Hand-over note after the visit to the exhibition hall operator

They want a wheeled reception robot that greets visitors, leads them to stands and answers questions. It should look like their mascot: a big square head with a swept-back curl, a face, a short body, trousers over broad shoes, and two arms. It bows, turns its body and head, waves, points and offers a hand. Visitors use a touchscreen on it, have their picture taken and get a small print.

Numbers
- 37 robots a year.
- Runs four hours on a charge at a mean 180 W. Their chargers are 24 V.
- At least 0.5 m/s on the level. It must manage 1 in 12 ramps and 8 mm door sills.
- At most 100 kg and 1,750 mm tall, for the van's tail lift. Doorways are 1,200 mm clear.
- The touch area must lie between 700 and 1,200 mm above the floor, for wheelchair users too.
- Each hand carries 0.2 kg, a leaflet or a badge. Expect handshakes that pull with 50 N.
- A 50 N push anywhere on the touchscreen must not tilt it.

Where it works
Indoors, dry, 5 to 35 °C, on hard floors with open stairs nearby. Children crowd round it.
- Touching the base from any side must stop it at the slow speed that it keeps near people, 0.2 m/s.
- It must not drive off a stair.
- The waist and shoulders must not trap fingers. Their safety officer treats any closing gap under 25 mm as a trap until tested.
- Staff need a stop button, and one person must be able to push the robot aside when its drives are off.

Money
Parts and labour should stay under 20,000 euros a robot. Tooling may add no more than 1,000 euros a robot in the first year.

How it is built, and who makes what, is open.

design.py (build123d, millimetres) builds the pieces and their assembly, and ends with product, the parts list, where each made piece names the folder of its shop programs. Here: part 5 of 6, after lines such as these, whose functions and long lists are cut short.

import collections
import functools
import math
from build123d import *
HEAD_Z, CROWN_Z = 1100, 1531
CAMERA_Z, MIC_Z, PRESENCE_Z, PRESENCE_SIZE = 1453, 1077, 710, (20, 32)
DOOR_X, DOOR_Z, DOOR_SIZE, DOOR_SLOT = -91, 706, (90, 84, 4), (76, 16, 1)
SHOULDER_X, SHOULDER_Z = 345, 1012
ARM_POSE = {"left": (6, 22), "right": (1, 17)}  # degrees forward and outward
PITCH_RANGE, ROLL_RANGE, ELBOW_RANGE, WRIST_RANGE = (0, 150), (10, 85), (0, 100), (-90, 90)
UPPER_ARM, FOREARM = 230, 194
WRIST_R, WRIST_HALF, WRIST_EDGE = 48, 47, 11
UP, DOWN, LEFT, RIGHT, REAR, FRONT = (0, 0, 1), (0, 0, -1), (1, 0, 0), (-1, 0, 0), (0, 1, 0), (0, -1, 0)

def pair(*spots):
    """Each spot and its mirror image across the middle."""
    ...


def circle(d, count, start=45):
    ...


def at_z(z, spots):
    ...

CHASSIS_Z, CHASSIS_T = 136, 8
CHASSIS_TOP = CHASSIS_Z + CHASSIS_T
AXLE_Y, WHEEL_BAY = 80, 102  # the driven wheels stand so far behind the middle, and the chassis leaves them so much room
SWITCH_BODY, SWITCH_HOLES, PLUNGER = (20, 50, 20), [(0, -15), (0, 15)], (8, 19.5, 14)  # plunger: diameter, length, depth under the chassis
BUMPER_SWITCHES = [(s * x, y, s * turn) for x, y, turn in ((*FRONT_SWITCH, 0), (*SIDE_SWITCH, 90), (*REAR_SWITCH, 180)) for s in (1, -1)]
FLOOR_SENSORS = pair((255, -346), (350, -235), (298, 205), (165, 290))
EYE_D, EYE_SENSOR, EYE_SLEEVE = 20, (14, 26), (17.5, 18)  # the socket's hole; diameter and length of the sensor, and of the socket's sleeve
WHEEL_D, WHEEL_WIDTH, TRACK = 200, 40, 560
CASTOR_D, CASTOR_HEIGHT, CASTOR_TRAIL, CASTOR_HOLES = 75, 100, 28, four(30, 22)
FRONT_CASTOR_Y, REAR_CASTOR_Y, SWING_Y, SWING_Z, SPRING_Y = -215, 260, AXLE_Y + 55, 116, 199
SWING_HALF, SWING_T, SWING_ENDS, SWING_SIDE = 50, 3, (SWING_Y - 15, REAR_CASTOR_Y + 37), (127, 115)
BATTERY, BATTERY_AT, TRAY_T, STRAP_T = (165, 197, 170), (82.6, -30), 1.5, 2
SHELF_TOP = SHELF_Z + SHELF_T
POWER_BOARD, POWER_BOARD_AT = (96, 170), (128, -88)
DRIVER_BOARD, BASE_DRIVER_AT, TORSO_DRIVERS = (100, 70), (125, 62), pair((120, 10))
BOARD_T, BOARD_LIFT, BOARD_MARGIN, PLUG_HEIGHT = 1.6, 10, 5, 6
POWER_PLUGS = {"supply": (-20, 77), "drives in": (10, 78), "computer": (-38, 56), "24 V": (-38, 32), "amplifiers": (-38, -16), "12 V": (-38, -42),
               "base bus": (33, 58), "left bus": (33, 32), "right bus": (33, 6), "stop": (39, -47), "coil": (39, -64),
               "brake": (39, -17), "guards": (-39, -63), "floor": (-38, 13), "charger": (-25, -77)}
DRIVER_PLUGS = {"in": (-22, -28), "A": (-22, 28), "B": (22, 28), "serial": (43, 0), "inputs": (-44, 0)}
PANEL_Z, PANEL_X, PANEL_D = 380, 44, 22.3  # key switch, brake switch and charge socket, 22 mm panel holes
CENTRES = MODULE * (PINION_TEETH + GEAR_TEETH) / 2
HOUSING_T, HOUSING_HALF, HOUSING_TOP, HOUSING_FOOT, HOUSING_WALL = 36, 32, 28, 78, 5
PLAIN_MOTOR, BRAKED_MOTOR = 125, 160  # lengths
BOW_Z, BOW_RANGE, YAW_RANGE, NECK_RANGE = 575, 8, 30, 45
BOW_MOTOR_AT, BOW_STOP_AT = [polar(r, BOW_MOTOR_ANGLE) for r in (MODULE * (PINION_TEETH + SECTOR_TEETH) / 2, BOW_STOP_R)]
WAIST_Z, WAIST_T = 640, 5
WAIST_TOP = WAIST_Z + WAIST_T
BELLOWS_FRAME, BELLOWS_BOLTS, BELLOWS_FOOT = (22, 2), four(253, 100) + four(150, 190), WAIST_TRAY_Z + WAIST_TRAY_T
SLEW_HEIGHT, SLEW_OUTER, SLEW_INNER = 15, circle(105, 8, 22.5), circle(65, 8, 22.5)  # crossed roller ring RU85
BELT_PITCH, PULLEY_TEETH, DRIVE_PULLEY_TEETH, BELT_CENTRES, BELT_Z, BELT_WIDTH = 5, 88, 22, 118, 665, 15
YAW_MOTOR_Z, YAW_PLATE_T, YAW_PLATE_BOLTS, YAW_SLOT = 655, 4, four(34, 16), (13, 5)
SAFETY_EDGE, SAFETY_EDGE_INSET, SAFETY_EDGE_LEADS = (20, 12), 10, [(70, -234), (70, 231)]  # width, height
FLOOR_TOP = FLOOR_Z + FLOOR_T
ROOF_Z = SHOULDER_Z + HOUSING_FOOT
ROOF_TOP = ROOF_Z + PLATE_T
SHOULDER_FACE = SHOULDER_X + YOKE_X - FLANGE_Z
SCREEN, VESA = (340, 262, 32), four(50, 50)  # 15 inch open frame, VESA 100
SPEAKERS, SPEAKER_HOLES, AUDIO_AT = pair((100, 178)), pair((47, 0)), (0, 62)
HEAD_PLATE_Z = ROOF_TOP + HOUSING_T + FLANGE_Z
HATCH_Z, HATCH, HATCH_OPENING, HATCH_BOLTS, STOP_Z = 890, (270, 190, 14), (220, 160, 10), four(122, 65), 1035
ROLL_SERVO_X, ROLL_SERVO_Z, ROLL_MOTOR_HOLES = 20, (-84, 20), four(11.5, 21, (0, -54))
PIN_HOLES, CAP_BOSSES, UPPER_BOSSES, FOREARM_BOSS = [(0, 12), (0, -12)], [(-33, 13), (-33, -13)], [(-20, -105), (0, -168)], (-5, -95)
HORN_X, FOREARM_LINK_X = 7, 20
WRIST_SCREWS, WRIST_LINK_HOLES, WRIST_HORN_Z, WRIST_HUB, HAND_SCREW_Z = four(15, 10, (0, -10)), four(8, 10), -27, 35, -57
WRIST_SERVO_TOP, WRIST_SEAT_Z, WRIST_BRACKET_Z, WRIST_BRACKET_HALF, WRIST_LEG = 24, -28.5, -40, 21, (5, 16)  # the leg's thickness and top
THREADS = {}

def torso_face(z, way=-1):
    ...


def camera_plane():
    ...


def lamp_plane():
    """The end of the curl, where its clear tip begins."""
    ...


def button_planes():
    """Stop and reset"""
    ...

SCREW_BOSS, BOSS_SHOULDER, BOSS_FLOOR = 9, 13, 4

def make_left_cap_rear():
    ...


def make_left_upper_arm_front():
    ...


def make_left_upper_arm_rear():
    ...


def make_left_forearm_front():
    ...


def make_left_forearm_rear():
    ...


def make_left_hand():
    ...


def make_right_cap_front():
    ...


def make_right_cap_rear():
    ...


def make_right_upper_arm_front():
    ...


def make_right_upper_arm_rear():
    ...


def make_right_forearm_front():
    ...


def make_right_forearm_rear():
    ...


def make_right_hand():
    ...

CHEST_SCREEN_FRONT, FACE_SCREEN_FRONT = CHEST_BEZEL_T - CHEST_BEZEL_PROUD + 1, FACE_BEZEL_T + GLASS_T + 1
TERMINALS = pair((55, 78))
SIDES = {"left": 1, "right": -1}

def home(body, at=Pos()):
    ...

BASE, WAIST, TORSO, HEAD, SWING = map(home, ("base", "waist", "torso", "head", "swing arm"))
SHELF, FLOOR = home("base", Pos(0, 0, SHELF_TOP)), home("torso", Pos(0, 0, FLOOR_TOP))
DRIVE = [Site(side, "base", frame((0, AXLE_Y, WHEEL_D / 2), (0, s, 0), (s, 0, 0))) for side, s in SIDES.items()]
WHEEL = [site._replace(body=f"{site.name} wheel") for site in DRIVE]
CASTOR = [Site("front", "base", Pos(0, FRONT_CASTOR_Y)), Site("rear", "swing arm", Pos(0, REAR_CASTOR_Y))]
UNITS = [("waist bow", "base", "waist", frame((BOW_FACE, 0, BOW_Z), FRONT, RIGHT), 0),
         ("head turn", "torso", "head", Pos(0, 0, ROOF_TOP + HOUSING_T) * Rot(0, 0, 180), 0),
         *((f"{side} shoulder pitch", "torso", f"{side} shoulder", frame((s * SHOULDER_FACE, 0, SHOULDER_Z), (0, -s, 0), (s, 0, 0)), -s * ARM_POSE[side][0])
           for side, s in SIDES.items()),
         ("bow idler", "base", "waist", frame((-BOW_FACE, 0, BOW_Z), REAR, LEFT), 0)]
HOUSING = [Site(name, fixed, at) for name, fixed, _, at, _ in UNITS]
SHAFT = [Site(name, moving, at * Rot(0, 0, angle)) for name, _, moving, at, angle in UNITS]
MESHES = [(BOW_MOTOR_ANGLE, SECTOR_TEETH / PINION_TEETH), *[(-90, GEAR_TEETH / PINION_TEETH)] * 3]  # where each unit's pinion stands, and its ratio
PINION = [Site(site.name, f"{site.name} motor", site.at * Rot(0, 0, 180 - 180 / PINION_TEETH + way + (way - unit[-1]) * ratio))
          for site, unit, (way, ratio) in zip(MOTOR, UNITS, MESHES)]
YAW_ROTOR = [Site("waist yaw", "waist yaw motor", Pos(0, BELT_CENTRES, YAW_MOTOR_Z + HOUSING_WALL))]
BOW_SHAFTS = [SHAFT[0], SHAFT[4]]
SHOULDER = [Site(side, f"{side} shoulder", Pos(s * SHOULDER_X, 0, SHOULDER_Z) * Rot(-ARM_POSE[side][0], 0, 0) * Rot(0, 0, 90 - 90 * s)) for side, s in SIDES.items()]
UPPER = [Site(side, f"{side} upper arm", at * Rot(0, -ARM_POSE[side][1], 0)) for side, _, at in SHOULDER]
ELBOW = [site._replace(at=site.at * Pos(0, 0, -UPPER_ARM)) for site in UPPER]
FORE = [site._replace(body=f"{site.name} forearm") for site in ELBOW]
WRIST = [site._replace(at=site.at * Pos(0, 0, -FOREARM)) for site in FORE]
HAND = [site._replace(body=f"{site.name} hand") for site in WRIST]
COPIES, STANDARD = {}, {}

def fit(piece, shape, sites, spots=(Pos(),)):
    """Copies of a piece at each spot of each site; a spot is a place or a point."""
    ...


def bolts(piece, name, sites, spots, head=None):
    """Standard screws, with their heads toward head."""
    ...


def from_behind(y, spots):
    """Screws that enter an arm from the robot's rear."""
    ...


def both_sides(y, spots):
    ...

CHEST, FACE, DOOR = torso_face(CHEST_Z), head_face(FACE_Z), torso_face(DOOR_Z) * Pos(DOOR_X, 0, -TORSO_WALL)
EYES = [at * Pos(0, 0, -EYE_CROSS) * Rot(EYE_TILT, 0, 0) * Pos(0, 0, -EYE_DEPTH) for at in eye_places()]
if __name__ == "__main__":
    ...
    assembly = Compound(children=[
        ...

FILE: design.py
        *fit("Left cap rear", make_left_cap_rear(), SHOULDER[:1]),  # Left cap rear
        *fit("Right cap front", make_right_cap_front(), SHOULDER[1:]),  # Right cap front
        *fit("Right cap rear", make_right_cap_rear(), SHOULDER[1:]),  # Right cap rear
        *bolts("Cap screw", "TAPPING 2.9x16", SHOULDER, from_behind(BOSS_FLOOR, CAP_BOSSES)),  # Cap screw
        *fit("Left upper arm front", make_left_upper_arm_front(), UPPER[:1]),  # Left upper arm front
        *fit("Left upper arm rear", make_left_upper_arm_rear(), UPPER[:1]),  # Left upper arm rear
        *fit("Right upper arm front", make_right_upper_arm_front(), UPPER[1:]),  # Right upper arm front
        *fit("Right upper arm rear", make_right_upper_arm_rear(), UPPER[1:]),  # Right upper arm rear
        *bolts("Upper arm screw", "TAPPING 2.9x16", UPPER, from_behind(BOSS_FLOOR, UPPER_BOSSES)),  # Upper arm screw
        *fit("Left forearm front", make_left_forearm_front(), FORE[:1]),  # Left forearm front
        *fit("Left forearm rear", make_left_forearm_rear(), FORE[:1]),  # Left forearm rear
        *fit("Right forearm front", make_right_forearm_front(), FORE[1:]),  # Right forearm front
        *fit("Right forearm rear", make_right_forearm_rear(), FORE[1:]),  # Right forearm rear
        *bolts("Forearm screw", "TAPPING 2.9x16", FORE, from_behind(BOSS_FLOOR, [FOREARM_BOSS])),  # Forearm screw
        *bolts("Wrist boss screw", "ISO4762 M3x25", WRIST, both_sides(WRIST_HALF - 7, WRIST_SCREWS)),  # Wrist boss screw
        *fit("Left hand", make_left_hand(), HAND[:1]),  # Left hand
        *fit("Right hand", make_right_hand(), HAND[1:]),  # Right hand
        *bolts("Hand screw", "ISO4762 M4x12", HAND, from_behind(17, [(0, HAND_SCREW_Z)])),  # Hand screw
    ])

    # -------------------------------------------------------------- pieces
    BLUE, NAVY, BLACK, PALE = "#4f9bd9 paint", "#161e3c paint", "black plastic", "#c9c4b4 plastic"
    ALUMINIUM, SHEET_ALUMINIUM, STEEL, SHEET_STEEL = "aluminium 6061-T6", "aluminium 5052-H32", "steel C45", "steel DC01"
    MADE = [
        ("ABS", BLUE, "Left toe, Right toe, Heel, Skirt front, Skirt rear, Torso front, Torso rear, Head front, Head rear, Face bezel, Hatch, Torso pan, Head floor"),
        ("ABS", NAVY, "Bumper rim, Chest bezel"),
        ("ABS", PALE, "Printer door, Hatch strip, Crown tab, Skirt pad, Torso rib, Head rib"),
        ("acrylic", "clear", "Face glass"),
        ("resin", "clear", "Lamp tip"),
        ("PA12", BLACK, "Eye socket"),
        ("PA12", NAVY, "Arch, Notch cover"),
        ("PA12", "white plastic", "Torso lug, Head lug"),
        ("PA12", BLUE, "Curl, Shutter, Armpit shutter"),
        ("PA12", BLUE, ", ".join(f"{side} {cover}" for side in ("Left", "Right")
                                 for cover in ("cap front", "cap rear", "upper arm front", "upper arm rear", "forearm front", "forearm rear", "hand"))),
        (ALUMINIUM, "aluminium", "Wheel block, Castor spacer, Pivot block, Roller post, Rim post, Shoe post, Toe prop, Battery stop, Joint housing, "
                                 "Bow housing, Deck, Waist cheek, Yaw motor plate, Waist pulley, Idler hub, Torso floor, Torso rod, Head plate, Yoke, Upper link, "
                                 "Elbow plate, Elbow hub, Forearm link, Wrist bracket, Wrist hub, Pinion bridge, Jack block"),
        (ALUMINIUM, "black paint", "Chassis, Scanner plate, Shoe strap, Waist tray, Waist plate, Torso roof"),
        ("aluminium 6063-T6", "black paint", "Frame post"),
        ("aluminium 6063-T6", "aluminium", "Side rail, Cross rail"),
        (SHEET_ALUMINIUM, "aluminium", "Shelf, Chest carrier, Face carrier, Battery tray, Pulley flange"),
        (STEEL, "blackened steel", "Axle, Axle spacer, Bearing spacer, Wheel spacer, Joint shaft, Shaft spacer, Bow sector, Sector spacer, Roll pin"),
        ("alloy steel 42CrMo4", "blackened steel", "Gear wheel, Pinion"),
        (SHEET_STEEL, "zinc steel", "Swing arm, Battery strap"),
        ("spring steel", "steel", "Castor spring"),
        ("FR4", "green plastic", "Power board, Driver board"),
    ]
    STANDARD |= {"Rear castor nut": "CLINCH M6", "Clinch nut": "CLINCH M4", "Standoff nut": "CLINCH M3", "Door magnet": "MAGNET 10x5",
                 "Lamp": "LED 5",
                 **{f"{use} bearing {race}": f"BEARING {size}" for use, size in (("Axle", 6005), ("Wheel", 6204), ("Joint", 6805), ("Pinion", 6803), ("Roll", 6802))
                    for race in ("inner", "outer")}}
    # What is sold as, its look and material, and the grams of each of its pieces
    BOUGHT = [
        ("brushless gear motor 24 V 100 W 3000 rpm, size 60 planetary 50:1, spring brake with hand release, 500-line encoder", "dark grey paint", "steel",
         {"Wheel motor": 1940, "Wheel motor shaft": 60}),
        ("DC gear motor 24 V 30 W 3000 rpm, 42 mm planetary 53:1 15 N m 360 N radial, spring brake, multi-turn absolute encoder RS-485", "dark grey paint", "steel",
         {"Bow motor": 820, "Bow motor shaft": 30}),
        ("DC gear motor 24 V 30 W 3000 rpm, 42 mm planetary 100:1 15 N m 360 N radial, spring brake, multi-turn absolute encoder RS-485", "dark grey paint", "steel",
         {"Shoulder motor": 820, "Shoulder motor shaft": 30}),
        ("DC gear motor 24 V 30 W 3000 rpm, 42 mm planetary 100:1 15 N m 360 N radial, multi-turn absolute encoder RS-485", "dark grey paint", "steel",
         {"Joint motor": 580, "Joint motor shaft": 30}),
        ("bus servo 24 V 20 W 300:1, 10 N m rated, torque limit, spring brake, absolute sensor", BLACK, "aluminium", {"Roll motor": 500, "Roll motor shaft": 25}),
        ("bus servo 24 V 250:1, 4 N m rated, absolute sensor", BLACK, "aluminium", {"Elbow servo": 280, "Elbow horn": 10}),
        ("bus servo 24 V 200:1, 1 N m rated, absolute sensor", BLACK, "aluminium", {"Wrist servo": 100, "Wrist horn": 10}),
        ("drive wheel 200 x 40, bore 20 with keyway, polyurethane on aluminium", "dark grey rubber", "rubber", {"Tyre": 380}),
        ("drive wheel 200 x 40, bore 20 with keyway, polyurethane on aluminium", "aluminium", "aluminium", {"Wheel": 720}),
        ("swivel castor 75 mm, 100 high, 80 kg", "zinc steel", "steel", {"Castor plate": 170, "Castor fork": 170}),
        ("swivel castor 75 mm, 100 high, 80 kg", "dark grey plastic", "PA6", {"Castor wheel": 110}),
        ("crossed roller slewing bearing RU85, 55 x 120 x 15, sealed", "steel", "steel", {"Slewing ring outer": 600, "Slewing ring inner": 380}),
        ("rectangular folding bellows 538 x 412, 6 folds of coated cloth, with two tapped end frames", "black rubber", "fabric", {"Bellows": 130}),
        ("rectangular folding bellows 538 x 412, 6 folds of coated cloth, with two tapped end frames", "black paint", "aluminium", {"Bellows frame": 200}),
        ("timing pulley HTD 22-5M-15, flanged, bore 10 with keyway", "aluminium", "aluminium", {"Drive pulley": 40}),
        ("endless timing belt HTD 535-5M-15", "black rubber", "rubber", {"Belt": 30}),
        ("ball transfer unit 19 mm with M8 stud", "zinc steel", "steel", {"Ball roller": 80}),
        ("rubber bobbin mount 15 x 30, 45 Shore A, M5 male and female", "black rubber", "rubber", {"Bobbin": 11}),
        ("parallel key DIN 6885 A 6x6x28", "steel", "steel", {"Wheel key": 8}),
        ("hardened dowel pin ISO 8734 4x12", "steel", "steel", {"Roll dowel": 1.2, "Bridge dowel": 1.2}),
        ("hardened dowel pin ISO 8734 5x30", "steel", "steel", {"Flange dowel": 4.6}),
        ("hardened dowel pin ISO 8734 6x16", "steel", "steel", {"Housing stop pin": 3.5, "Wheel stop pin": 3.5, "Foot dowel": 3.5}),
        ("hardened diamond locating pin, shank 6 m6 x 10, head 4.97 x 6", "steel", "steel", {"Diamond pin": 3}),
        ("hardened dowel pin ISO 8734 8x30", "steel", "steel", {"Bow stop pin": 12}),
        ("shaft end washer 8.4 x 30 x 3", "zinc steel", "steel", {"Wheel washer": 15}),
        ("washer DIN 9021 M3", "zinc steel", "steel", {"Keeper washer": 0.4}),
        ("washer DIN 9021 M4", "zinc steel", "steel", {"Yaw plate washer": 0.8}),
        ("countersunk shaft end washer 4.3 x 16 x 3", "zinc steel", "steel", {"Pinion washer": 4}),
        ("washer DIN 9021 M8", "zinc steel", "steel", {"Rail washer": 6}),
        ("circlip DIN 471 25x1.2", "blackened steel", "spring steel", {"Circlip": 2}),
        ("circlip DIN 471 10x1", "blackened steel", "spring steel", {"Pivot circlip": 0.4}),
        ("hardened hinge pin 10 f8 x 106, with head and circlip groove", "steel", "steel", {"Pivot pin": 69}),
        ("flanged plain bush 10 x 12 x 10, sintered bronze", "brass", "sintered bronze", {"Pivot bush": 3.5}),
        ("double-row angular contact ball bearing 3805-2RS, 25 x 37 x 10", "steel", "steel", {"Arm bearing outer": 21, "Arm bearing inner": 13}),
        ("spacer sleeve 4.3 x 8 x 6", "aluminium", "aluminium", {"Scanner spacer": 0.6}),
        ("spacer sleeve 4.5 x 10 x 25", "aluminium", "aluminium", {"Head lug spacer": 4.2, "Yaw stop": 4.2}),
        ("shoulder screw ISO 7379 10 x 40, M8", "blackened steel", "steel", {"Spring guide": 39}),
        ("nylon spacer 10 x 20 x 9", "white plastic", "PA6", {"Stop washer": 2.4}),
        ("spacer sleeve 8.4 x 18 x 5", "zinc steel", "steel", {"Spring seat": 8}),
        ("slit nylon cable bush for a 19 mm hole", BLACK, "PA6", {"Cable bush": 0.8}),
        ("slit rubber gland insert 25 x 8 for a 4 mm cable", "black rubber", "rubber", {"Lead insert": 4}),
        ("nylon cable bush for a 44 mm hole", BLACK, "PA6", {"Loom bush": 3}),
        ("self-adhesive foam strip 25 x 5, cut to length", "black rubber", "foam", {"Strap pad": 8, "Tray pad": 5}),
        ("slot nut M5 for 8 mm slots", "zinc steel", "steel", {"Slot nut": 8}),
        ("hexagon standoff M3 x 10, male and female", "brass", "brass", {"Standoff": 2}),
        ("panel nut M22 x 1", "zinc steel", "brass", {"Panel nut": 9}),
        ("LiFePO4 battery 12.8 V 40 Ah, 197 x 165 x 170, with protection board, thermistor and shrouded plug-in terminals", BLACK, "ABS", {"Battery": 6500}),
        ("fanless industrial computer 24 V 45 W, two video outputs, CAN, RS-485, USB, Ethernet", "dark grey paint", "aluminium", {"Computer": 1900}),
        ("brushless servo amplifier 24 V, limited to 8 A, CAN, brake output with release input, forward and reverse limit inputs and speed limits",
         "dark grey paint", "aluminium", {"Wheel amplifier": 330}),
        ("two-pole DC contactor 24 V coil, 60 A, with auxiliary contact", BLACK, "PA6", {"Contactor": 260}),
        ("fuse block 32 V with fuses of 20, 20, 15 and 10 A and a negative bar", BLACK, "PA6", {"Main fuse": 110}),
        ("fan 80 x 25, 24 V 2 W", BLACK, "PBT-GF30", {"Fan": 80}),
        ("stamped finger guard for an 80 mm fan", "zinc steel", "steel", {"Fan guard": 30}),
        ("two-pole key switch 22 mm, 32 V 20 A", "chrome", "brass", {"Key switch": 60}),
        ("key switch 22 mm, one changeover contact, 24 V 3 A, key trapped when turned", "chrome", "brass", {"Brake switch": 60}),
        ("push button 22 mm, normally open, 24 V 3 A", "blue plastic", "PA6", {"Reset button": 35}),
        ("charge socket 22 mm, 3 poles (plus, minus, inhibit), 30 V 15 A", "chrome", "brass", {"Charge socket": 30}),
        ("emergency stop button 22 mm, 40 mm mushroom, normally closed, 24 V 3 A", "red plastic", "PA6", {"Stop button": 55}),
        ("limit switch with adjustable plunger, 18 mm stroke, normally closed, 24 V 3 A", BLACK, "PA6", {"Bumper switch": 35}),
        ("self-adhesive safety edge 20 x 12, cut to length, normally closed, 24 V 1 A, trips at 20 N, 8 mm overtravel", "black rubber", "rubber EPDM",
         {"Front safety edge": 80, "Rear safety edge": 80}),
        ("photoelectric floor sensor M12, 10 to 30 V, PNP, on while it sees the floor", "chrome", "brass", {"Floor sensor": 25}),
        ("ultrasonic range sensor 14 mm, 24 V, RS-485", BLACK, "ABS", {"Ultrasonic sensor": 10}),
        ("laser scanner 270 degrees, 24 V 8 W, Ethernet", "#8f9088 paint", "aluminium", {"Scanner": 830}),
        ("laser scanner 270 degrees, 24 V 8 W, Ethernet", BLACK, "PC", {"Scanner hood": 70}),
        ("open-frame touch monitor 15 inch, 12 V 14 W, with USB hub, VESA 100", "#a9c4e4 plastic", "steel", {"Touchscreen": 1900}),
        ("open-frame monitor 15 inch, 12 V 12 W, VESA 100", "#4df3ee plastic", "steel", {"Face screen": 1500}),
        ("front-loading kiosk printer 58 mm in a steel case, 24 V 30 W, USB", PALE, "steel", {"Printer": 380}),
        ("boxed loudspeaker 8 ohm 10 W", BLACK, "ABS", {"Loudspeaker": 190}),
        ("audio amplifier 2 x 10 W, 24 V, USB", "dark grey paint", "aluminium", {"Audio amplifier": 70}),
        ("USB microphone 22 mm, 5 V", BLACK, "ABS", {"Microphone": 5}),
        ("infrared presence sensor, 5 V, USB", BLACK, "ABS", {"Presence sensor": 9}),
        ("USB camera, 120 degree lens in a 25 mm barrel, 5 V", BLACK, "ABS", {"Camera": 25}),
    ]
    pieces = {name: {"folder": name.lower().replace(" ", "_"), "material": material, "finish": finish} for material, finish, names in MADE for name in names.split(", ")}
    pieces |= {name: {"bought": size} for name, size in STANDARD.items()}
    pieces |= {name: {"bought": sold_as, "finish": finish, "material": material, "grams": grams, **({"threads": list(THREADS[name].values())} if name in THREADS else {})}
               for sold_as, finish, material, parts in BOUGHT for name, grams in parts.items()}
    pieces["Circlip"]["flexible"] = pieces["Pivot circlip"]["flexible"] = True
    pieces["Wrist boss screw"]["finish"] = "blackened steel"

    def named(piece, *sites):
        """The names of a piece's copies, or of those at these sites."""
        return [f"{piece}-{k + 1}" for k, copy in enumerate(COPIES[piece]) if not sites or copy.name in sites]

    def one(piece, *sites):
        return named(piece, *sites)[0]

    def point(at, *spot):
        return [round(v, 3) for v in (at * Pos(*spot)).position]

    def direction(at, way):
        return [round(v, 6) for v in (at * Pos(*way)).position - at.position]

    bodies = {"base": []}
    for piece, copies in COPIES.items():
        for name, copy in zip(named(piece), copies):
            bodies.setdefault(copy.body, []).append(name)

    # -------------------------------------------------------------- joins
    # Screws in metal get medium thread-locker, and the thin rings of the roll bearings retaining compound
    def housing(site):
        return one("Bow housing" if site == "waist bow" else "Joint housing", site)

    def gear(site):
        return {"waist bow": "Bow sector", "bow idler": "Idler hub"}.get(site, "Gear wheel")

    def motor(site):
        kind = "Bow motor" if site == "waist bow" else "Shoulder motor" if "shoulder" in site else "Joint motor"
        return [one(kind, site), one(f"{kind} shaft", site)]

    joins = [[one(f"{use} bearing inner", side), one("Axle", side), "press"] for side in SIDES for use in ("Axle", "Wheel")]
    joins += [[dowel, one("Wheel block", side), "press"] for side in SIDES for dowel in named("Foot dowel", side) + named("Diamond pin", side)]
    joins += [[dowel, housing(site.name), "press"] for site in BOW_SHAFTS for kind in ("Foot dowel", "Diamond pin", "Bow stop pin") for dowel in named(kind, site.name)]
    joins += [[one("Flange dowel", name), one("Joint shaft", name), "press"] for name, *_ in UNITS]
    joins += [[race, housing(name), "press"] for name, *_ in UNITS for race in named("Joint bearing outer", name)]
    joins += [[one("Circlip", name), one("Joint shaft", name), "snap"] for name, *_ in UNITS]
    joins += [[one(a, site.name), one(b, site.name), "press"] for site in SHAFT[1:4]
              for a, b in (("Pinion bearing outer", "Pinion bridge"), ("Housing stop pin", "Joint housing"), ("Wheel stop pin", "Gear wheel"))]
    joins += [[dowel, housing(site.name), "press"] for site in HOUSING[1:4] for dowel in named("Bridge dowel", site.name)]
    joins += [[name, "Printer-1", "magnet"] for name in named("Door magnet")]
    joins += [[name, "Shelf-1", "press"] for name in named("Clinch nut") + named("Standoff nut")]
    joins += [[name, "Swing arm-1", "press"] for name in named("Rear castor nut")]
    joins += [[name, "Pivot block-1", "press"] for name in named("Pivot bush")] + [["Pivot circlip-1", "Pivot pin-1", "snap"]]

    for side in SIDES:
        joins += [[one("Roll bearing outer", side), named("Upper link", side)[1], "press"]]
        joins += [[dowel, one("Yoke", side), "press"] for dowel in named("Roll dowel", side)]
        joins += [[race, one(holder, side), "press"] for ring_name, holders in (("outer", ("Elbow plate", "Wrist bracket")), ("inner", ("Elbow hub", "Wrist hub")))
                  for race, holder in zip(named(f"Arm bearing {ring_name}", side), holders)]
    BONDED = {"Left toe-1": ["Eye socket-1"], "Right toe-1": ["Eye socket-2"], "Heel-1": named("Eye socket")[2:],
              **{socket: [sensor] for socket, sensor in zip(named("Eye socket"), named("Ultrasonic sensor"))},
              "Skirt front-1": ["Arch-1", *named("Skirt pad")[:2]], "Skirt rear-1": named("Skirt pad")[2:],
              "Battery tray-1": ["Tray pad-1"], "Battery strap-1": ["Strap pad-1"], "Battery strap-2": ["Strap pad-2"], "Shelf-1": ["Loom bush-1"],
              "Torso floor-1": ["Loom bush-2"], "Printer door-1": named("Door magnet"),
              "Torso front-1": ["Chest bezel-1", "Presence sensor-1", "Microphone-1", "Torso pan-1", *named("Torso lug")[:4], *named("Torso rib")],
              "Torso rear-1": ["Torso pan-2", *named("Hatch strip")],
              "Head front-1": ["Face bezel-1", "Camera-1", "Crown tab-1", "Curl-1", "Head rib-1", "Head floor-1", *named("Head lug")[:2]],
              "Head rear-1": ["Head rib-2", "Head floor-2"],
              "Face bezel-1": ["Face glass-1"], "Curl-1": ["Lamp tip-1"], "Bellows-1": named("Bellows frame"),
              "Waist tray-1": ["Front safety edge-1", "Rear safety edge-1"], one("Joint shaft", "head turn"): ["Cable bush-1"],
              **{one("Yoke", side): named("Lead insert", side) for side in SIDES}}
    joins += [[part, shell_name, "glue"] for shell_name, parts in BONDED.items() for part in parts]

    # -------------------------------------------------------------- joints and drives
    def hinge(name, on, moves, at, way, span=None, spot=(0, 0, 0), **more):
        return {"name": name, "type": "hinge", "on": on, "moves": moves, "at": point(at, *spot), "axis": direction(at, way), **({"range": list(span)} if span else {}),
                **more}

    def drive(joint, case, output, rated, peak, speed, **more):
        return {"joint": joint, "by": [case, output], "rated": rated, "peak": peak, "speed": speed, **more}

    tail = Vector(SWING_ENDS[1] - SWING_Y, SWING_SIDE[1] - SWING_Z)
    SWING_LIFT = round(math.degrees(math.asin((CHASSIS_Z - SWING_Z) / tail.length) - math.atan2(tail.Y, tail.X)), 2)
    joints = [hinge("castor swing", "base", "swing arm", Pos(0, SWING_Y, SWING_Z), LEFT, (0, SWING_LIFT)),
              hinge("waist bow", "base", "waist", Pos(0, 0, BOW_Z), LEFT, (0, BOW_RANGE)),
              hinge("waist yaw", "waist", "torso", Pos(0, 0, WAIST_TOP + SLEW_HEIGHT / 2), UP, (-YAW_RANGE, YAW_RANGE)),
              hinge("head turn", "torso", "head", Pos(0, 0, HEAD_Z + 12), UP, (-NECK_RANGE, NECK_RANGE)),
              hinge("waist yaw motor", "waist", "waist yaw motor", YAW_ROTOR[0].at, UP)]
    # The drivers' shunts set the peaks. At 2.2 A a motor gives 0.125 N m: 64 N m at the bow, 26 at a shoulder.
    # At 1.2 A it gives 0.067 N m: 18 N m at the waist, which the belt bears, and 14 at the head, which is 70 N at the neck's seam.
    drives = [drive("waist bow", *motor("waist bow"), 40, 60, 20, brake=True), drive("waist yaw", *motor("waist yaw"), 10, 18, 30),
              drive("head turn", *motor("head turn"), 10, 14, 60)]
    couples = [{"follows": "waist yaw motor", "drive": "waist yaw", "between": ["Drive pulley-1", "Waist pulley-1"], "belt": "Belt-1"}]
    for site in CASTOR:
        joints += [hinge(f"{site.name} castor swivel", site.body, f"{site.name} castor fork", site.at, UP, spot=(0, 0, CASTOR_HEIGHT - 12)),
                   hinge(f"{site.name} castor wheel", f"{site.name} castor fork", f"{site.name} castor wheel", site.at, LEFT, spot=(0, CASTOR_TRAIL, CASTOR_D / 2))]
    for (side, s), shoulder, upper, elbow, wrist, wheel in zip(SIDES.items(), SHOULDER, UPPER, ELBOW, WRIST, WHEEL):
        pitch, roll = ARM_POSE[side]
        joints += [hinge(f"{side} wheel", "base", f"{side} wheel", Pos(s * TRACK / 2, AXLE_Y, WHEEL_D / 2), LEFT),
                   hinge(f"{side} shoulder pitch", "torso", f"{side} shoulder", Pos(s * SHOULDER_FACE, 0, SHOULDER_Z), RIGHT, [limit - pitch for limit in PITCH_RANGE]),
                   hinge(f"{side} shoulder roll", f"{side} shoulder", f"{side} upper arm", shoulder.at, FRONT, [limit - roll for limit in ROLL_RANGE]),
                   hinge(f"{side} elbow", f"{side} upper arm", f"{side} forearm", elbow.at, (-s, 0, 0), ELBOW_RANGE),
                   hinge(f"{side} wrist", f"{side} forearm", f"{side} hand", wrist.at, UP, WRIST_RANGE, spot=(0, 0, WRIST_HORN_Z))]
        drives += [drive(f"{side} wheel", one("Wheel motor", side), one("Wheel motor shaft", side), 7, 18, 342, brake=True),
                   drive(f"{side} shoulder pitch", *motor(f"{side} shoulder pitch"), 12, 25, 60, brake=True),
                   drive(f"{side} shoulder roll", one("Roll motor", side), one("Roll motor shaft", side), 10, 15, 60, brake=True),
                   drive(f"{side} elbow", one("Elbow servo", side), one("Elbow horn", side), 4, 8, 90),
                   drive(f"{side} wrist", one("Wrist servo", side), one("Wrist horn", side), 1, 2.5, 120)]
    for site, (name, fixed, *_), (_, ratio) in zip(PINION, UNITS, MESHES):
        axis = next(joint["axis"] for joint in joints if joint["name"] == name)
        joints.append(hinge(site.body, fixed, site.body, Pos(site.at.position), axis))
        couples.append({"follows": site.body, "drive": name, "ratio": -ratio, "between": [one("Pinion", name), one(gear(name), name)]})

    # -------------------------------------------------------------- order of assembly
    def put(copies, way, travel):
        return [{"put": [copies] if isinstance(copies, str) else copies, "from": list(way), "travel": travel}]

    def by_way_of(copies, *moves):
        return [{"put": copies, "path": [[round(v, 3) for v in move] for move in moves]}]

    def seat(piece, *sites, travel=None, way=UP, only=slice(None)):
        """Copies that come in along their own axis, one step for each direction."""
        steps, copies = {}, dict(zip(named(piece), COPIES[piece]))
        for name in named(piece, *sites)[only]:
            steps.setdefault(tuple(direction(copies[name].at, way)), []).append(name)
        travel = travel or float(STANDARD[piece].split("x")[-1]) + 2
        return [step for along, names in steps.items() for step in put(names, along, travel)]

    def group(name, first, *steps):
        return [{"group": name, "steps": [{"put": [first] if isinstance(first, str) else first}, *(step for some in steps for step in some)]}]

    def bearing(use, site, k):
        return [named(f"{use} bearing {race}", site)[k] for race in ("outer", "inner")]

    def wheel_drive(site):
        side, out, inward = site.name, direction(site.at, UP), direction(site.at, DOWN)
        return (group(f"{side} axle", one("Axle", side), put(bearing("Axle", side, 0), out, 110), seat("Axle spacer", side, travel=100),
                      put(bearing("Wheel", side, 0), out, 70))
                + group(f"{side} drive", one("Wheel block", side), seat("Foot dowel", side, travel=12), seat("Diamond pin", side, travel=12),
                        put(f"@{side} axle", inward, 115), seat("Bearing spacer", side, way=DOWN, travel=15),
                        put([one("Wheel motor", side), one("Wheel motor shaft", side)], inward, 40), seat("Wheel motor screw", side),
                        seat("Wheel spacer", side, travel=55), seat("Wheel key", side, way=LEFT, travel=8), put([one("Wheel", side), one("Tyre", side)], out, 45),
                        seat("Wheel washer", side, travel=5), seat("Wheel screw", side))
                + put(f"@{side} drive", DOWN, 70))

    def joint_unit(site):
        name, out, inward = site.name, direction(site.at, UP), direction(site.at, DOWN)
        driven, bridged = name != "bow idler", named("Pinion bridge", name)
        return (group(f"{name} shaft", one("Joint shaft", name), put(one(gear(name), name), inward, 60), seat("Flange dowel", name, travel=32),
                      seat("Wheel stop pin", name, way=DOWN, travel=60), seat("Sector spacer", name, way=DOWN, travel=50))
                + (group(f"{name} bridge", bridged, put(bearing("Pinion", name, 0), inward, 30)) if bridged else [])
                + group(f"{name} unit", housing(name), seat("Housing stop pin", name, travel=15), seat("Bow stop pin", name, travel=15),
                        seat("Foot dowel", name, travel=12), seat("Diamond pin", name, travel=12), seat("Bridge dowel", name, travel=12), put(bearing("Joint", name, 1), out, 40),
                        seat("Shaft spacer", name, travel=30), put(bearing("Joint", name, 0), out, 10),
                        seat("Keeper washer", name, travel=5), seat("Keeper screw", name), put(motor(name), inward, 60) + seat("Motor screw", name) if driven else [],
                        put(f"@{name} shaft", out, 42), seat("Circlip", name, way=DOWN, travel=8),
                        seat("Pinion", name, travel=20) + seat("Pinion washer", name, travel=5) + seat("Pinion screw", name) if driven else [],
                        put(f"@{name} bridge", out, 45) + seat("Bridge screw", name) if bridged else []))

    def castor(site):
        return [one(f"Castor {part}", site) for part in ("plate", "fork", "wheel")]

    def arm(shoulder, upper):
        side, title = shoulder.name, shoulder.name.title()
        way = lambda local: direction(upper.at, local)
        front, rear = way((0, -SIDES[side], 0)), way((0, SIDES[side], 0))
        plain, with_bearing = named("Upper link", side)
        links = group(f"{side} link", with_bearing, put(bearing("Roll", side, 0), way(REAR), 8))
        covers = [step for part, screws in (("cap", "Cap screw"), ("upper arm", "Upper arm screw"))
                  for step in put(f"{title} {part} front-1", front, 70) + put(f"{title} {part} rear-1", rear, 70) + seat(screws, side, travel=70)]
        for half, out in (("front", Vector(front)), ("rear", Vector(rear))):
            covers += by_way_of([f"{title} forearm {half}-1"], out * 14 + Vector(way(DOWN)) * 22, out * 50)
        covers += seat("Forearm screw", side, travel=70)
        return (links + group(f"{side} elbow bearing", one("Elbow plate", side), put(bearing("Arm", side, 0), way(LEFT), 12), seat("Elbow hub", side, travel=14))
                + group(f"{side} wrist bearing", one("Wrist bracket", side), put(bearing("Arm", side, 1), way(UP), 60), seat("Wrist hub", side, travel=80))
                + group(f"{side} arm", [one("Roll motor", side), one("Roll motor shaft", side)], put(plain, way(REAR), 10), put(f"@{side} link", way(FRONT), 10),
                        put([one("Elbow servo", side), one("Elbow horn", side)], way(RIGHT), 50), put(f"@{side} elbow bearing", way(LEFT), 15), seat("Link screw", side),
                        seat("Forearm link", side, travel=10), seat("Elbow hub screw", side), put([one("Wrist servo", side), one("Wrist horn", side)], way(RIGHT), 10),
                        put(f"@{side} wrist bearing", way(DOWN), 45), seat("Wrist hub screw", side), seat("Wrist servo screw", side),
                        put(one("Armpit shutter", side), way(RIGHT), 20), seat("Armpit shutter screw", side))
                + seat("Yoke", side, way=LEFT, travel=10) + seat("Flange screw", f"{side} shoulder pitch") + seat("Lead insert", side, travel=20)
                + put(f"@{side} arm", direction(shoulder.at, LEFT), 75) + seat("Roll pin", side, way=DOWN, travel=15) + seat("Roll pin screw", side)
                + seat("Roll dowel", side, travel=14) + seat("Roll motor screw", side)
                + put(one("Shutter", side), way(LEFT), 40) + seat("Shutter screw", side, travel=35)
                + covers + seat("Wrist boss screw", side, travel=35) + put(f"{title} hand-1", way(DOWN), 40) + seat("Hand screw", side, travel=30))

    OUT_OF_CHEST, OUT_OF_FACE, OUT_OF_BACK = [list(plane.z_dir) for plane in (CHEST, FACE, torso_face(HATCH_Z, 1))]
    INTO_CHEST, INTO_FACE, INTO_BACK = [[-v for v in way] for way in (OUT_OF_CHEST, OUT_OF_FACE, OUT_OF_BACK)]
    order = [{"put": ["Chassis-1"]}, *wheel_drive(DRIVE[0]), *wheel_drive(DRIVE[1]), *seat("Wheel block screw"),
             *seat("Castor spacer", way=DOWN, travel=10), *put(castor("front"), DOWN, 20), *seat("Front castor screw"),
             *group("pivot block", "Pivot block-1", seat("Pivot bush", travel=12)),
             *group("swing arm", "Swing arm-1", seat("Rear castor nut", travel=10), put("@pivot block", UP, 30), seat("Pivot pin", way=DOWN, travel=110),
                    seat("Pivot circlip", travel=8), seat("Castor spring", travel=30), seat("Spring seat", travel=10)),
             *put("@swing arm", DOWN, 20), *seat("Pivot block screw"), *seat("Stop washer", way=DOWN, travel=10), *seat("Spring guide", travel=55),
             *put(castor("rear"), DOWN, 20), *seat("Rear castor screw"),
             *seat("Roller post", way=DOWN, travel=10), *seat("Roller post screw"), *seat("Ball roller", way=DOWN, travel=15),
             *seat("Bumper switch", way=DOWN, travel=10), *seat("Bumper switch screw"), *seat("Floor sensor", travel=45),
             *seat("Shoe post", travel=10), *seat("Toe prop", travel=10), *seat("Shoe post screw"), *seat("Frame post", travel=10), *seat("Post screw"),
             *seat("Rim post", way=DOWN, travel=10), *seat("Rim post screw"), *seat("Bobbin", way=DOWN, travel=12), *put("Bumper rim-1", DOWN, 130), *seat("Rim screw"),
             *group("scanner", ["Scanner-1", "Scanner hood-1"], put("Scanner plate-1", DOWN, 10), seat("Scanner screw")),
             *seat("Scanner spacer", travel=10), *put("@scanner", UP, 20), *seat("Scanner plate screw"),
             *group("shoe straps", "Notch cover-1", put(named("Shoe strap"), UP, 10), seat("Notch cover screw")), *put("@shoe straps", UP, 470),
             *group("battery tray", "Battery tray-1", put("Tray pad-1", UP, 30)), *put("@battery tray", UP, 460), *put("Battery-1", UP, 460), *put("Battery-2", UP, 460),
             *(step for k in (1, 2) for step in group(f"strap {k}", f"Battery strap-{k}", put(f"Strap pad-{k}", DOWN, 180)) + put(f"@strap {k}", UP, 180)),
             *seat("Strap screw"), *seat("Battery stop", travel=20), *seat("Battery stop screw")]
    for k, (rail, nuts) in enumerate(zip(named("Side rail"), zip(named("Slot nut")[0::2], named("Slot nut")[1::2]))):
        order += group(f"rail {k + 1}", rail, put(nuts[0], REAR, 110), put(nuts[1], FRONT, 110))
    order += [*put("@rail 1", LEFT, 35), *put("@rail 2", RIGHT, 35), *seat("Rail washer", travel=5, only=slice(0, 4)), *seat("Shelf rail screw"),
              *group("shelf", "Shelf-1", seat("Clinch nut", travel=5), seat("Standoff nut", travel=5), seat("Loom bush", "base", travel=10),
                     *(seat(unit, travel=10) for unit in ("Computer", "Wheel amplifier", "Contactor", "Main fuse", "Fan", "Fan guard")), seat("Shelf unit screw"),
                     seat("Fan screw"),
                     seat("Standoff", "base", travel=8), seat("Power board", travel=10), seat("Driver board", "base", travel=10), seat("Board screw", "base"),
                     seat("Key switch", travel=50), seat("Brake switch", travel=50), seat("Charge socket", travel=35), seat("Panel nut", "base", travel=45)),
              *put("@shelf", UP, 260), *seat("Shelf screw"), *put("@rail 3", LEFT, 35), *put("@rail 4", RIGHT, 35),
              *seat("Rail washer", travel=5, only=slice(4, 8)), *seat("Deck rail screw"),
              *put(named("Cross rail"), UP, 170), *seat("Rail washer", travel=5, only=slice(8, 12)), *seat("Cross rail screw"),
              *(step for site in HOUSING for step in joint_unit(site)),
              *group("bow", "Deck-1", put("@waist bow unit", UP, 10), put("@bow idler unit", UP, 10), seat("Bow unit screw"), seat("Waist cheek", travel=10),
                     seat("Flange screw", "waist bow", "bow idler")),
              *put("@bow", UP, 110), *seat("Deck screw"),
              *group("waist tray", "Waist tray-1", put(["Bellows-1", *named("Bellows frame")], UP, 10), seat("Bellows foot screw")),
              *put("@waist tray", UP, 60), *seat("Waist tray screw"), *put(["Front safety edge-1", "Rear safety edge-1"], UP, 60),
              *group("waist plate", "Waist plate-1", seat("Jack block", travel=10), seat("Jack block screw")),
              *put("@waist plate", UP, 10), *seat("Waist plate screw"), *seat("Bellows top screw"),
              *put(["Slewing ring outer-1", "Slewing ring inner-1"], UP, 20), *seat("Slewing ring screw"),
              *group("waist pulley", "Waist pulley-1", put("Pulley flange-1", DOWN, 10), seat("Pulley flange screw")), *put("@waist pulley", UP, 10),
              *group("yaw drive", "Yaw motor plate-1", put(motor("waist yaw"), DOWN, 40), seat("Motor screw", "waist yaw"), put("Drive pulley-1", UP, 20),
                    seat("Pinion washer", "waist yaw", travel=5), seat("Pulley screw")),
              *put("@yaw drive", UP, 140), *seat("Yaw plate washer", travel=10), *seat("Yaw plate screw"),
              *seat("Yaw stop", "waist", travel=10), *seat("Yaw stop screw", "waist"),
              {"put": ["Belt-1"], "in_place": "wound"}, *seat("Jack screw"),  # the belt gets its full tension, and the plate is locked, once the floor holds the pulley
              *group("torso floor", "Torso floor-1", seat("Loom bush", "torso", travel=10), seat("Yaw stop", "torso", travel=10), seat("Yaw stop screw", "torso"),
                     seat("Torso rod", travel=10), seat("Rod foot screw"), seat("Printer", travel=10), seat("Printer screw"), seat("Loudspeaker", travel=10),
                     seat("Audio amplifier", travel=10),
                     seat("Torso unit screw"), seat("Standoff", "torso", travel=8), seat("Driver board", "torso", travel=10), seat("Board screw", "torso")),
              *put("@torso floor", UP, 20), *seat("Torso floor screw"),
              *group("touchscreen", "Touchscreen-1", put("Chest carrier-1", INTO_CHEST, 10), seat("Touchscreen screw")), *put("@touchscreen", FRONT, 90),
              *group("torso roof", "Torso roof-1", put("@head turn unit", UP, 110), seat("Neck unit screw"), put("@left shoulder pitch unit", DOWN, 10),
                     put("@right shoulder pitch unit", DOWN, 10), seat("Shoulder unit screw")),
              *put("@torso roof", UP, 130), *seat("Rod head screw"), *seat("Chest carrier screw"),
              *group("face", "Face screen-1", put("Face carrier-1", INTO_FACE, 10), seat("Face screen screw")),
              *put("Head plate-1", UP, 10), *seat("Head plate screw"), *seat("Cable bush", "head turn", travel=12), *put("@face", UP, 30), *seat("Face carrier screw"),
              *(step for name, only in (("Left toe", slice(0, 1)), ("Right toe", slice(1, 2)), ("Heel", slice(2, 6)))
                for step in group(name.lower(), f"{name}-1", seat("Eye socket", way=DOWN, travel=12, only=only), seat("Ultrasonic sensor", way=DOWN, travel=22, only=only))),
              *put("@heel", REAR, 520), *put("@left toe", FRONT, 280), *put("@right toe", FRONT, 280), *seat("Shoe screw"),
              *group("skirt front", "Skirt front-1", put("Arch-1", REAR, 60), seat("Skirt pad", travel=10, only=slice(0, 2))),
              *group("skirt rear", "Skirt rear-1", seat("Skirt pad", travel=10, only=slice(2, 4))),
              *put("@skirt front", FRONT, 330), *put("@skirt rear", REAR, 330), *seat("Skirt screw"),
              *group("torso front", "Torso front-1", put("Chest bezel-1", INTO_CHEST, 20), put(["Presence sensor-1", "Microphone-1"], INTO_CHEST, 20),
                     seat("Torso rib", travel=10), put("Torso pan-1", DOWN, 10)),
              *put(named("Torso lug")[:4], FRONT, 35), *seat("Front lug screw"), *put("@torso front", FRONT, 240),
              *put(named("Torso lug")[4:], REAR, 35), *seat("Rear lug screw"),
              *group("torso rear", "Torso rear-1", put(named("Hatch strip"), INTO_BACK, 15), seat("Stop button", travel=50), seat("Reset button", travel=50),
                     seat("Panel nut", "torso", travel=50), put("Torso pan-2", DOWN, 10)),
              *put("@torso rear", REAR, 240), *seat("Torso rear screw"), *seat("Hatch", travel=10), *seat("Hatch screw"),
              *group("printer door", "Printer door-1", seat("Door magnet", way=DOWN, travel=8)), *put("@printer door", OUT_OF_CHEST, 15),
              *group("head front", "Head front-1", put("Face bezel-1", INTO_FACE, 15), put("Face glass-1", INTO_FACE, 10), seat("Camera", way=DOWN, travel=15),
                     put(named("Head lug")[:2], REAR, 20), put("Crown tab-1", DOWN, 15), put("Head rib-1", RIGHT, 10), put("Head floor-1", DOWN, 10),
                     put("Curl-1", (-0.8, 0, 0.6), 60), seat("Lamp", travel=10), put("Lamp tip-1", lamp_plane().z_dir, 15)),
              *put("@head front", FRONT, 260), *put(named("Head lug spacer"), REAR, 12), *put(named("Head lug")[2:], REAR, 50), *seat("Head lug screw"),
              *group("head rear", "Head rear-1", put("Head rib-2", LEFT, 10), put("Head floor-2", DOWN, 10)),
              *by_way_of(["@head rear"], (60, 80, 0), (0, 140, 0)), *seat("Head rear screw"),
              *arm(SHOULDER[0], UPPER[0]), *arm(SHOULDER[1], UPPER[1])]


    # -------------------------------------------------------------- cables
    def via(site, *spots):
        return [(site.body, Vector(point(site.at, *spot))) for spot in spots]

    def base(*spots):
        return via(BASE[0], *spots)

    def torso(*spots):
        return via(TORSO[0], *spots)

    def head(*spots):
        return via(HEAD[0], *spots)

    def plug(on, board_at, spot, lane):
        """From a socket on a board straight up to the height of a lane."""
        x, y, z = point(on.at, board_at[0] + spot[0], board_at[1] + spot[1], BOARD_LIFT + BOARD_T + PLUG_HEIGHT)
        return [(on.body, Vector(x, y, z)), (on.body, Vector(x, y, lane))]

    def power(name, lane):
        return plug(SHELF[0], POWER_BOARD_AT, POWER_PLUGS[name], lane)

    def driver(k, name, lane, pin_y=0):
        """Driver 0 is in the base, 1 and 2 are in the torso."""
        x, y = DRIVER_PLUGS[name]
        return plug((FLOOR if k else SHELF)[0], [BASE_DRIVER_AT, *TORSO_DRIVERS][k], (x, y + pin_y), lane)

    def trunk(k, low, high):
        """Place k in the bundle that goes up through the deck and the middle of the waist."""
        x, y = [*circle(26, 7), (0, 0)][k]
        return base((x, y, low), (x, y, BOW_Z - 45)) + via(WAIST[0], (x, y, WAIST_Z - 15)) + torso((x, y, FLOOR_TOP + 5), (x, y, high))

    def neck(x, y, low, high):
        return torso((x, y, low), (x, y, ROOF_Z - 40)) + head((x, y, HEAD_PLATE_Z), (x, y, high))

    def cable(d, finish, *runs):
        """A cable through these corners, each rounded to four diameters where its legs are long enough."""
        corners = [corner for run in runs for corner in run]
        legs = [b - a for (_, a), (_, b) in zip(corners, corners[1:])]
        stops = [(*corners[0], legs[0])]
        for (body, corner), before, after in zip(corners[1:], legs, legs[1:]):
            room = [leg.length * (0.9 if leg is legs[0] or leg is legs[-1] else 0.48) for leg in (before, after)]
            back = min(4 * d * math.tan(math.radians(before.get_angle(after)) / 2), *room)
            stops += [(body, corner - before.normalized() * back, before), (body, corner + after.normalized() * back, after)] if back > 0.5 else [(body, corner, after)]
        stops.append((*corners[-1], legs[-1]))
        return {"d": d, "finish": finish, "through": [[body, [round(v, 1) for v in at], [round(v, 3) for v in way.normalized()]] for body, at, way in stops]}

    def arm_cables(k, shoulder, upper, elbow, fore):
        s = SIDES[shoulder.name]

        # The servos' lead hangs in a loop under the roll servo, which gives the 30 mm that the roll takes.
        # The wrist's lead crosses the elbow over the end of its axis, and is longest with the arm straight.
        return [cable(5, GREY, driver(k, "A", 780), torso((s * 55, 20, 840), (s * 55, 0, 960), (s * 55, 0, SHOULDER_Z + CENTRES),
                                                          (s * (SHOULDER_FACE - HOUSING_WALL - BRAKED_MOTOR), 0, SHOULDER_Z + CENTRES))),
                cable(4, BLACK_LEAD, driver(k, "serial", 790), torso((s * 160, 0, 930), (s * 160, 0, SHOULDER_Z)), via(shoulder, (-95, 0, 0), (-27, 0, 0)),
                      via(upper, (-22.5, 0, -30), (-22.5, 0, -74), (-31, 0, -98), (-31, 0, -150), (2, 0, -150), (2, 0, ROLL_SERVO_Z[0]))),
                cable(4, BLACK_LEAD, via(upper, (10, 10, ROLL_SERVO_Z[0]), (10, 10, -115), (-22, 10, -155)), via(elbow, (-22, 10, 42))),
                cable(3, BLACK_LEAD, via(elbow, (HORN_X - 3, 12 * s, 33), (35, 12 * s, 33)), via(fore, (32, 0, -56), (10, 0, -76), (10, 0, WRIST_SERVO_TOP - FOREARM)))]

    def down_the_front(x, high, low):
        """Past the shelf's front edge, which keeps the batteries' way to the rear free."""
        return base((x, HARNESS_Y, high), (x, HARNESS_Y, low))

    def over(k):
        """Down into floor sensor k."""
        return base((*FLOOR_SENSORS[k], OVER), (*FLOOR_SENSORS[k], CHASSIS_TOP + 16))

    RED, BLACK_LEAD, GREY = "red rubber", "black rubber", "grey rubber"
    POLE_X, POLE_Y, POLE_Z = TERMINALS[0][0], BATTERY_AT[1] + TERMINALS[0][1], CHASSIS_TOP + TRAY_T + BATTERY[2] + 6.5
    INNER_POLE, OUTER_POLE = BATTERY_AT[0] - POLE_X, BATTERY_AT[0] + POLE_X
    CHEST_BACK, FACE_BACK = home("torso", CHEST * Pos(0, 0, -CHEST_SCREEN_FRONT - SCREEN[2]))[0], home("head", FACE * Pos(0, 0, -FACE_SCREEN_FRONT - SCREEN[2]))[0]

    def behind(site, x, y, out=35):
        """Into a socket on the back of a screen."""
        return via(site, (x, y, -out), (x, y, 0))

    def sensor_back(body, plane, depth, out=25):
        return via(home(body, plane.location)[0], (0, 0, -depth - out), (0, 0, -depth))

    FRONT_SOCKET, SIDE_SOCKET, REAR_SOCKET = [tuple((Pos(x, y) * Rot(0, 0, turn) * Pos(0, SWITCH_BODY[1] / 2)).position)[:2] for x, y, turn in BUMPER_SWITCHES[::2]]
    HARNESS_Y, UNDER, OVER = -200, CHASSIS_Z - 12, CHASSIS_TOP + 30
    EYE_BACKS = [sensor_back("base", Plane(at), EYE_SENSOR[1], 20) for at in EYES]

    # Rail      source                                             peak    loads
    # 25.6 V    two batteries in series, to the fuse block         40 A    wheels and joints by 20 A each, key switch by 10 A; the charge socket has 15 A
    # Wheels    contactor's first pole                             16 A    two amplifiers, 8 A each
    # Joints    contactor's second pole, XT60 on the power board   16.4 A  three buses, each on a JST VH plug and a fuse of its own:
    #           base bus, 5 A fuse                                 3.6 A   driver 0: A bow 2.2 A, its brake 0.2 A, B waist yaw 1.2 A
    #           left bus, 10 A fuse                                7 A     driver 1: A shoulder pitch 2.2 A, its brake 0.2 A, B head 1.2 A, servos 3.4 A by a 5 A fuse
    #           right bus, 10 A fuse                               5.8 A   driver 2: A shoulder pitch and its brake, servos; inputs: the lamp
    # 24 V on   key switch, power board's fuses of 5, 5 and 3 A    7.5 A   computer; converters, printer, audio; by self-resetting fuses of 1 A (logic 1.5 A) all that has thin leads
    # 12 V      converter on the power board                       3 A     both screens
    # 5 V       converter on the power board                       2 A     the touchscreen's USB hub: camera, microphone, presence sensor
    # Wheel motors, with brakes and encoders: their amplifiers. Each other motor's cable carries the supply and RS-485 pair of its encoder too.
    # Driver 0 also reads the ultrasonic sensors (serial) and the tilt sensor on its own board, and holds the watchdog line high. CAN runs from the computer to all.
    # The contactor's coil has one loop, on the power board, fused at 1 A. In series lie:
    #   J8   the stop button
    #   J12  the brake switch's closed side
    #   J13  the two side bumper switches, and the front and the rear safety edge of the waist
    #   J8   the reset button, and beside it (J9) the contactor's auxiliary contact, by which it holds itself
    #   J9   the coil
    #   J14  a transistor for each side's four floor sensors, each of which feeds the next
    #   J6   the watchdog's transistor, which the charger's plug holds off (J15) by bridging the socket's third pole to minus
    # When the loop opens all drives are dead and braked, until it is whole again and the reset button is pressed. The computer runs on;
    # the drivers see the joints' rail fall, and start again from where the joints then stand.
    # The front bumper switches open both amplifiers' forward limit inputs, the rear ones their reverse inputs: after a hit from ahead or astern the robot can back off.
    # The scanner doesn't look behind, so the amplifiers hold each wheel to 0.2 m/s in reverse.
    # The brake switch takes a key. Turned, it breaks the loop and feeds the wheels' brakes instead (J11), so that the robot can be pushed; the stop button still sets them.
    cables = [
        # Batteries, fuse block, contactor, key switch, charge socket and brake switch
        cable(7, BLACK_LEAD, base((INNER_POLE - 8, POLE_Y, POLE_Z), (8 - INNER_POLE, POLE_Y, POLE_Z))),
        *(cable(7, colour, base((s * OUTER_POLE, POLE_Y + 8, POLE_Z), (s * OUTER_POLE, 110, POLE_Z), (s * 110, 140, 300),
                                (s * 12, 164, 300), (s * 12, 164, z), (x, 95, z), (x, 95, SHELF_TOP + 30)))
          for s, colour, x, z in ((-1, RED, -120, 406), (1, BLACK_LEAD, -92, 418))),
        cable(9, RED, base((-79, 86, 368), (-25, 86, 368))),
        cable(6, RED, base((-92, 118, 366), (-92, 136, 366), (PANEL_X, 136, 366), (PANEL_X, 205, PANEL_Z), (PANEL_X, 236, PANEL_Z))),
        cable(6, RED, base((-118, 118, 366), (-118, 150, 366), (-PANEL_X, 150, 366), (-PANEL_X, 215, PANEL_Z), (-PANEL_X, 252, PANEL_Z))),
        cable(6, RED, base((PANEL_X, 246, PANEL_Z + 10), (PANEL_X, 246, 416), (52, 130, 416), (68, 20, 416)), power("supply", 416)[::-1]),
        cable(6, RED, base((25, 78, 400), (120, 78, 400)), power("drives in", 400)[::-1]),
        cable(4, GREY, power("coil", 384), base((184, -100, 408), (160, 0, 408), (60, 100, 392), (25, 100, 392))),
        cable(4, GREY, base((0, 244, PANEL_Z + 10), (0, 244, 408), (70, 128, 408), (176, 110, 414), (176, -60, 414)), power("brake", 414)[::-1]),
        cable(3, GREY, base((-PANEL_X, 258, PANEL_Z + 10), (-PANEL_X, 258, 421), (82, 128, 421), (82, -120, 421)), power("charger", 421)[::-1]),
        *(cable(8, RED, base((s * 25, 115, 400), (s * 243, 115, 400), (s * 243, 56, 400))) for s in SIDES.values()),
        # Computer, base driver, amplifiers, wheel motors, fans and scanner
        cable(6, GREY, power("computer", 400), base((59, -31, 400))),
        cable(7, GREY, power("base bus", 428), driver(0, "in", 428)[::-1]),
        cable(5, GREY, power("amplifiers", 390), base((190, -104, 390), (190, -30, 390), (221, -30, 390))),
        cable(5, GREY, base((221, -40, 424), (-221, -40, 424))),
        *(cable(8, BLACK_LEAD, base((s * 243, -56, 400), (s * 243, -170, 400)), down_the_front(s * 215, 400, 100), base((s * 75, -100, 100), (s * 75, AXLE_Y - 28.5, 100)))
          for s in SIDES.values()),
        cable(3, BLACK_LEAD, power("24 V", 386), base((80, 10, 386), (66, 140, 386), (72, 150, 365), (72, 165, 365))),
        cable(3, BLACK_LEAD, base((65, 225, 358), (-65, 225, 358))),
        cable(5, BLACK_LEAD, power("24 V", 395), base((72, -80, 395), (72, -150, 395), (12, -200, 395), (12, -200, 320), (12, -170, 260), (12, -170, 190), (12, -205.6, 190))),
        cable(5, GREY, base((-12, -130, 385), (-12, -200, 385), (-12, -200, 320), (-12, -170, 260), (-12, -170, 190), (-12, -205.6, 190))),
        # Waist motors
        cable(6, GREY, driver(0, "A", 405), base((140, 90, 445), (274, 60, 445), (274, -110, 512), (274, 17 - BOW_MOTOR_AT[0], 512))),
        cable(5, GREY, driver(0, "B", 435), base((130, BELT_CENTRES, 480)),
              via(WAIST[0], (0, BELT_CENTRES, 480), (0, BELT_CENTRES, YAW_MOTOR_Z - PLAIN_MOTOR))),
        # Ultrasonic sensors, floor sensors and bumper switches, each from one to the next
        cable(4, BLACK_LEAD, driver(0, "serial", 378), base((186, 20, 378), (186, -115, 378), (172, -128, 378)), down_the_front(172, 378, 200), base((222, -270, 190)),
              EYE_BACKS[0]),
        *(cable(4, BLACK_LEAD, EYE_BACKS[a][::-1], base(*between), EYE_BACKS[b]) for a, b, between in (
            (0, 2, [(320, -270, 200), (365, -160, 205), (355, 40, 212)]), (2, 3, [(235, 270, 200)]), (3, 4, [(0, 300, 200)]), (4, 5, [(-235, 270, 200)]),
            (5, 1, [(-355, 40, 212), (-365, -160, 205), (-320, -270, 200)]))),
        *(cable(3, GREY, power("floor", 382 + 4 * k), base((70 - 4 * k, -100, 382 + 4 * k), (70 - 4 * k, -170, 382 + 4 * k)), down_the_front(s * 160, 382 + 4 * k, OVER), over(k))
          for k, s in enumerate(SIDES.values())),
        *(cable(3, GREY, over(k + 2 * n)[::-1], base(*((s * x, y, OVER) for x, y in between)), over(k + 2 * n + 2))
          for k, s in enumerate(SIDES.values()) for n, between in enumerate(([], [(345, 165)], []))),
        cable(4, RED, base((228, -56, 420), (228, -180, 420)), down_the_front(190, 420, UNDER), base((FRONT_SOCKET[0], -280, UNDER), (*FRONT_SOCKET, UNDER))),
        cable(4, RED, base((*FRONT_SOCKET, UNDER), (FRONT_SOCKET[0], -256, UNDER), (-FRONT_SOCKET[0], -256, UNDER), (-FRONT_SOCKET[0], FRONT_SOCKET[1], UNDER))),
        cable(4, RED, power("guards", 394), down_the_front(140, 394, UNDER), base((300, SIDE_SOCKET[1], UNDER), (*SIDE_SOCKET, UNDER))),
        cable(4, RED, base(*at_z(UNDER, pair((SIDE_SOCKET[0], SIDE_SOCKET[1] + 5))))),
        cable(4, RED, base((-FRONT_SOCKET[0], FRONT_SOCKET[1], UNDER), (-FRONT_SOCKET[0], -130, UNDER), (-160, AXLE_Y - 60, 64), (-160, AXLE_Y + 60, 64),
                           (-REAR_SOCKET[0], AXLE_Y + 130, UNDER), (-REAR_SOCKET[0], REAR_SOCKET[1], UNDER))),
        cable(4, RED, base((-115, 320, UNDER), (115, 320, UNDER))),
        # The waist's safety edges
        cable(3, RED, base(*((*SAFETY_EDGE_LEADS[0], z) for z in (BELLOWS_FOOT, 402))), power("guards", 402)[::-1]),
        cable(3, RED, base(*((*SAFETY_EDGE_LEADS[1], z) for z in (BELLOWS_FOOT, 413)), (77, 128, 413), (77, -120, 413)), power("guards", 413)[::-1]),
        # Trunk: the two drive buses, 24, 12 and 5 V, the stop and reset buttons' loop, two video cables and USB
        cable(7, GREY, power("left bus", 448), trunk(6, 448, 760), driver(1, "in", 760)[::-1]),
        cable(7, GREY, power("right bus", 438), trunk(7, 438, 775), driver(2, "in", 775)[::-1]),
        cable(4, RED, power("stop", 410), base((130, -100, 440)), trunk(0, 440, 900), torso((0, 110, 990)), sensor_back("torso", button_planes()[0], 46)),
        cable(4, RED, *(sensor_back("torso", plane, 46)[::way] for plane, way in zip(button_planes(), (-1, 1)))),
        cable(4, BLACK_LEAD, power("24 V", 432), trunk(3, 432, 735), torso((DOOR_X + 20, -60, 725), (DOOR_X + 20, -104, 725))),
        cable(6, BLACK_LEAD, power("12 V", 456), trunk(5, 456, 820), behind(CHEST_BACK, 90, -75)),
        cable(6, GREY, base((-50, 40, 385), (-50, 66, 385), (-50, 66, 445)), trunk(2, 445, 840), behind(CHEST_BACK, -90, -75)),
        cable(4, GREY, base((-70, 40, 395), (-70, 60, 395), (-70, 60, 436)), trunk(4, 436, 860), behind(CHEST_BACK, -90, -55)),
        cable(6, GREY, base((-30, 40, 385), (-30, 62, 400), (-30, 62, 455)), trunk(1, 455, 860), neck(-3, 2, 940, 1230), behind(FACE_BACK, -90, -60)),
        # Torso
        cable(5, GREY, driver(1, "B", 800), torso((30, CENTRES, 900), (0, CENTRES, 940), (0, CENTRES, ROOF_TOP + HOUSING_T - HOUSING_WALL - PLAIN_MOTOR))),
        cable(3, GREY, behind(CHEST_BACK, -110, -75)[::-1], torso((-110, -80, 800), (-110, -80, 725), (-110, -104, 725))),
        cable(3, GREY, behind(CHEST_BACK, 110, -75, 45)[::-1], torso((110, -140, 750), (90, -186, 725), (25, -186, 712)),
              sensor_back("torso", torso_face(PRESENCE_Z), 15.5, 14)),
        cable(3, GREY, behind(CHEST_BACK, 90, 80, 20)[::-1], torso((90, -150, 1072), (20, -160, 1072)), sensor_back("torso", torso_face(MIC_Z), 16.6, 12)),
        cable(4, GREY, behind(CHEST_BACK, 110, -55)[::-1], torso((45, 40, 800), (0, AUDIO_AT[1], 760), (0, AUDIO_AT[1], FLOOR_TOP + 24))),
        cable(4, BLACK_LEAD, torso((DOOR_X + 10, -104, 738), (DOOR_X + 10, -60, 738), (-45, -10, 738), (-45, 35, 745), (-15, AUDIO_AT[1], 745),
                                   (-15, AUDIO_AT[1], FLOOR_TOP + 24))),
        *(cable(3, BLACK_LEAD, torso((s * 16, AUDIO_AT[1] + 25, 703), (s * 16, 178, 720), (s * 60, 178, 720))) for s in SIDES.values()),
        # Head
        cable(4, BLACK_LEAD, behind(CHEST_BACK, 90, 40)[::-1], neck(4, 1, 965, 1225), behind(FACE_BACK, 90, -60)),
        cable(3, GREY, behind(CHEST_BACK, -90, 40)[::-1], neck(-1.5, -4.5, 975, 1400), sensor_back("head", camera_plane(), 28.6)),
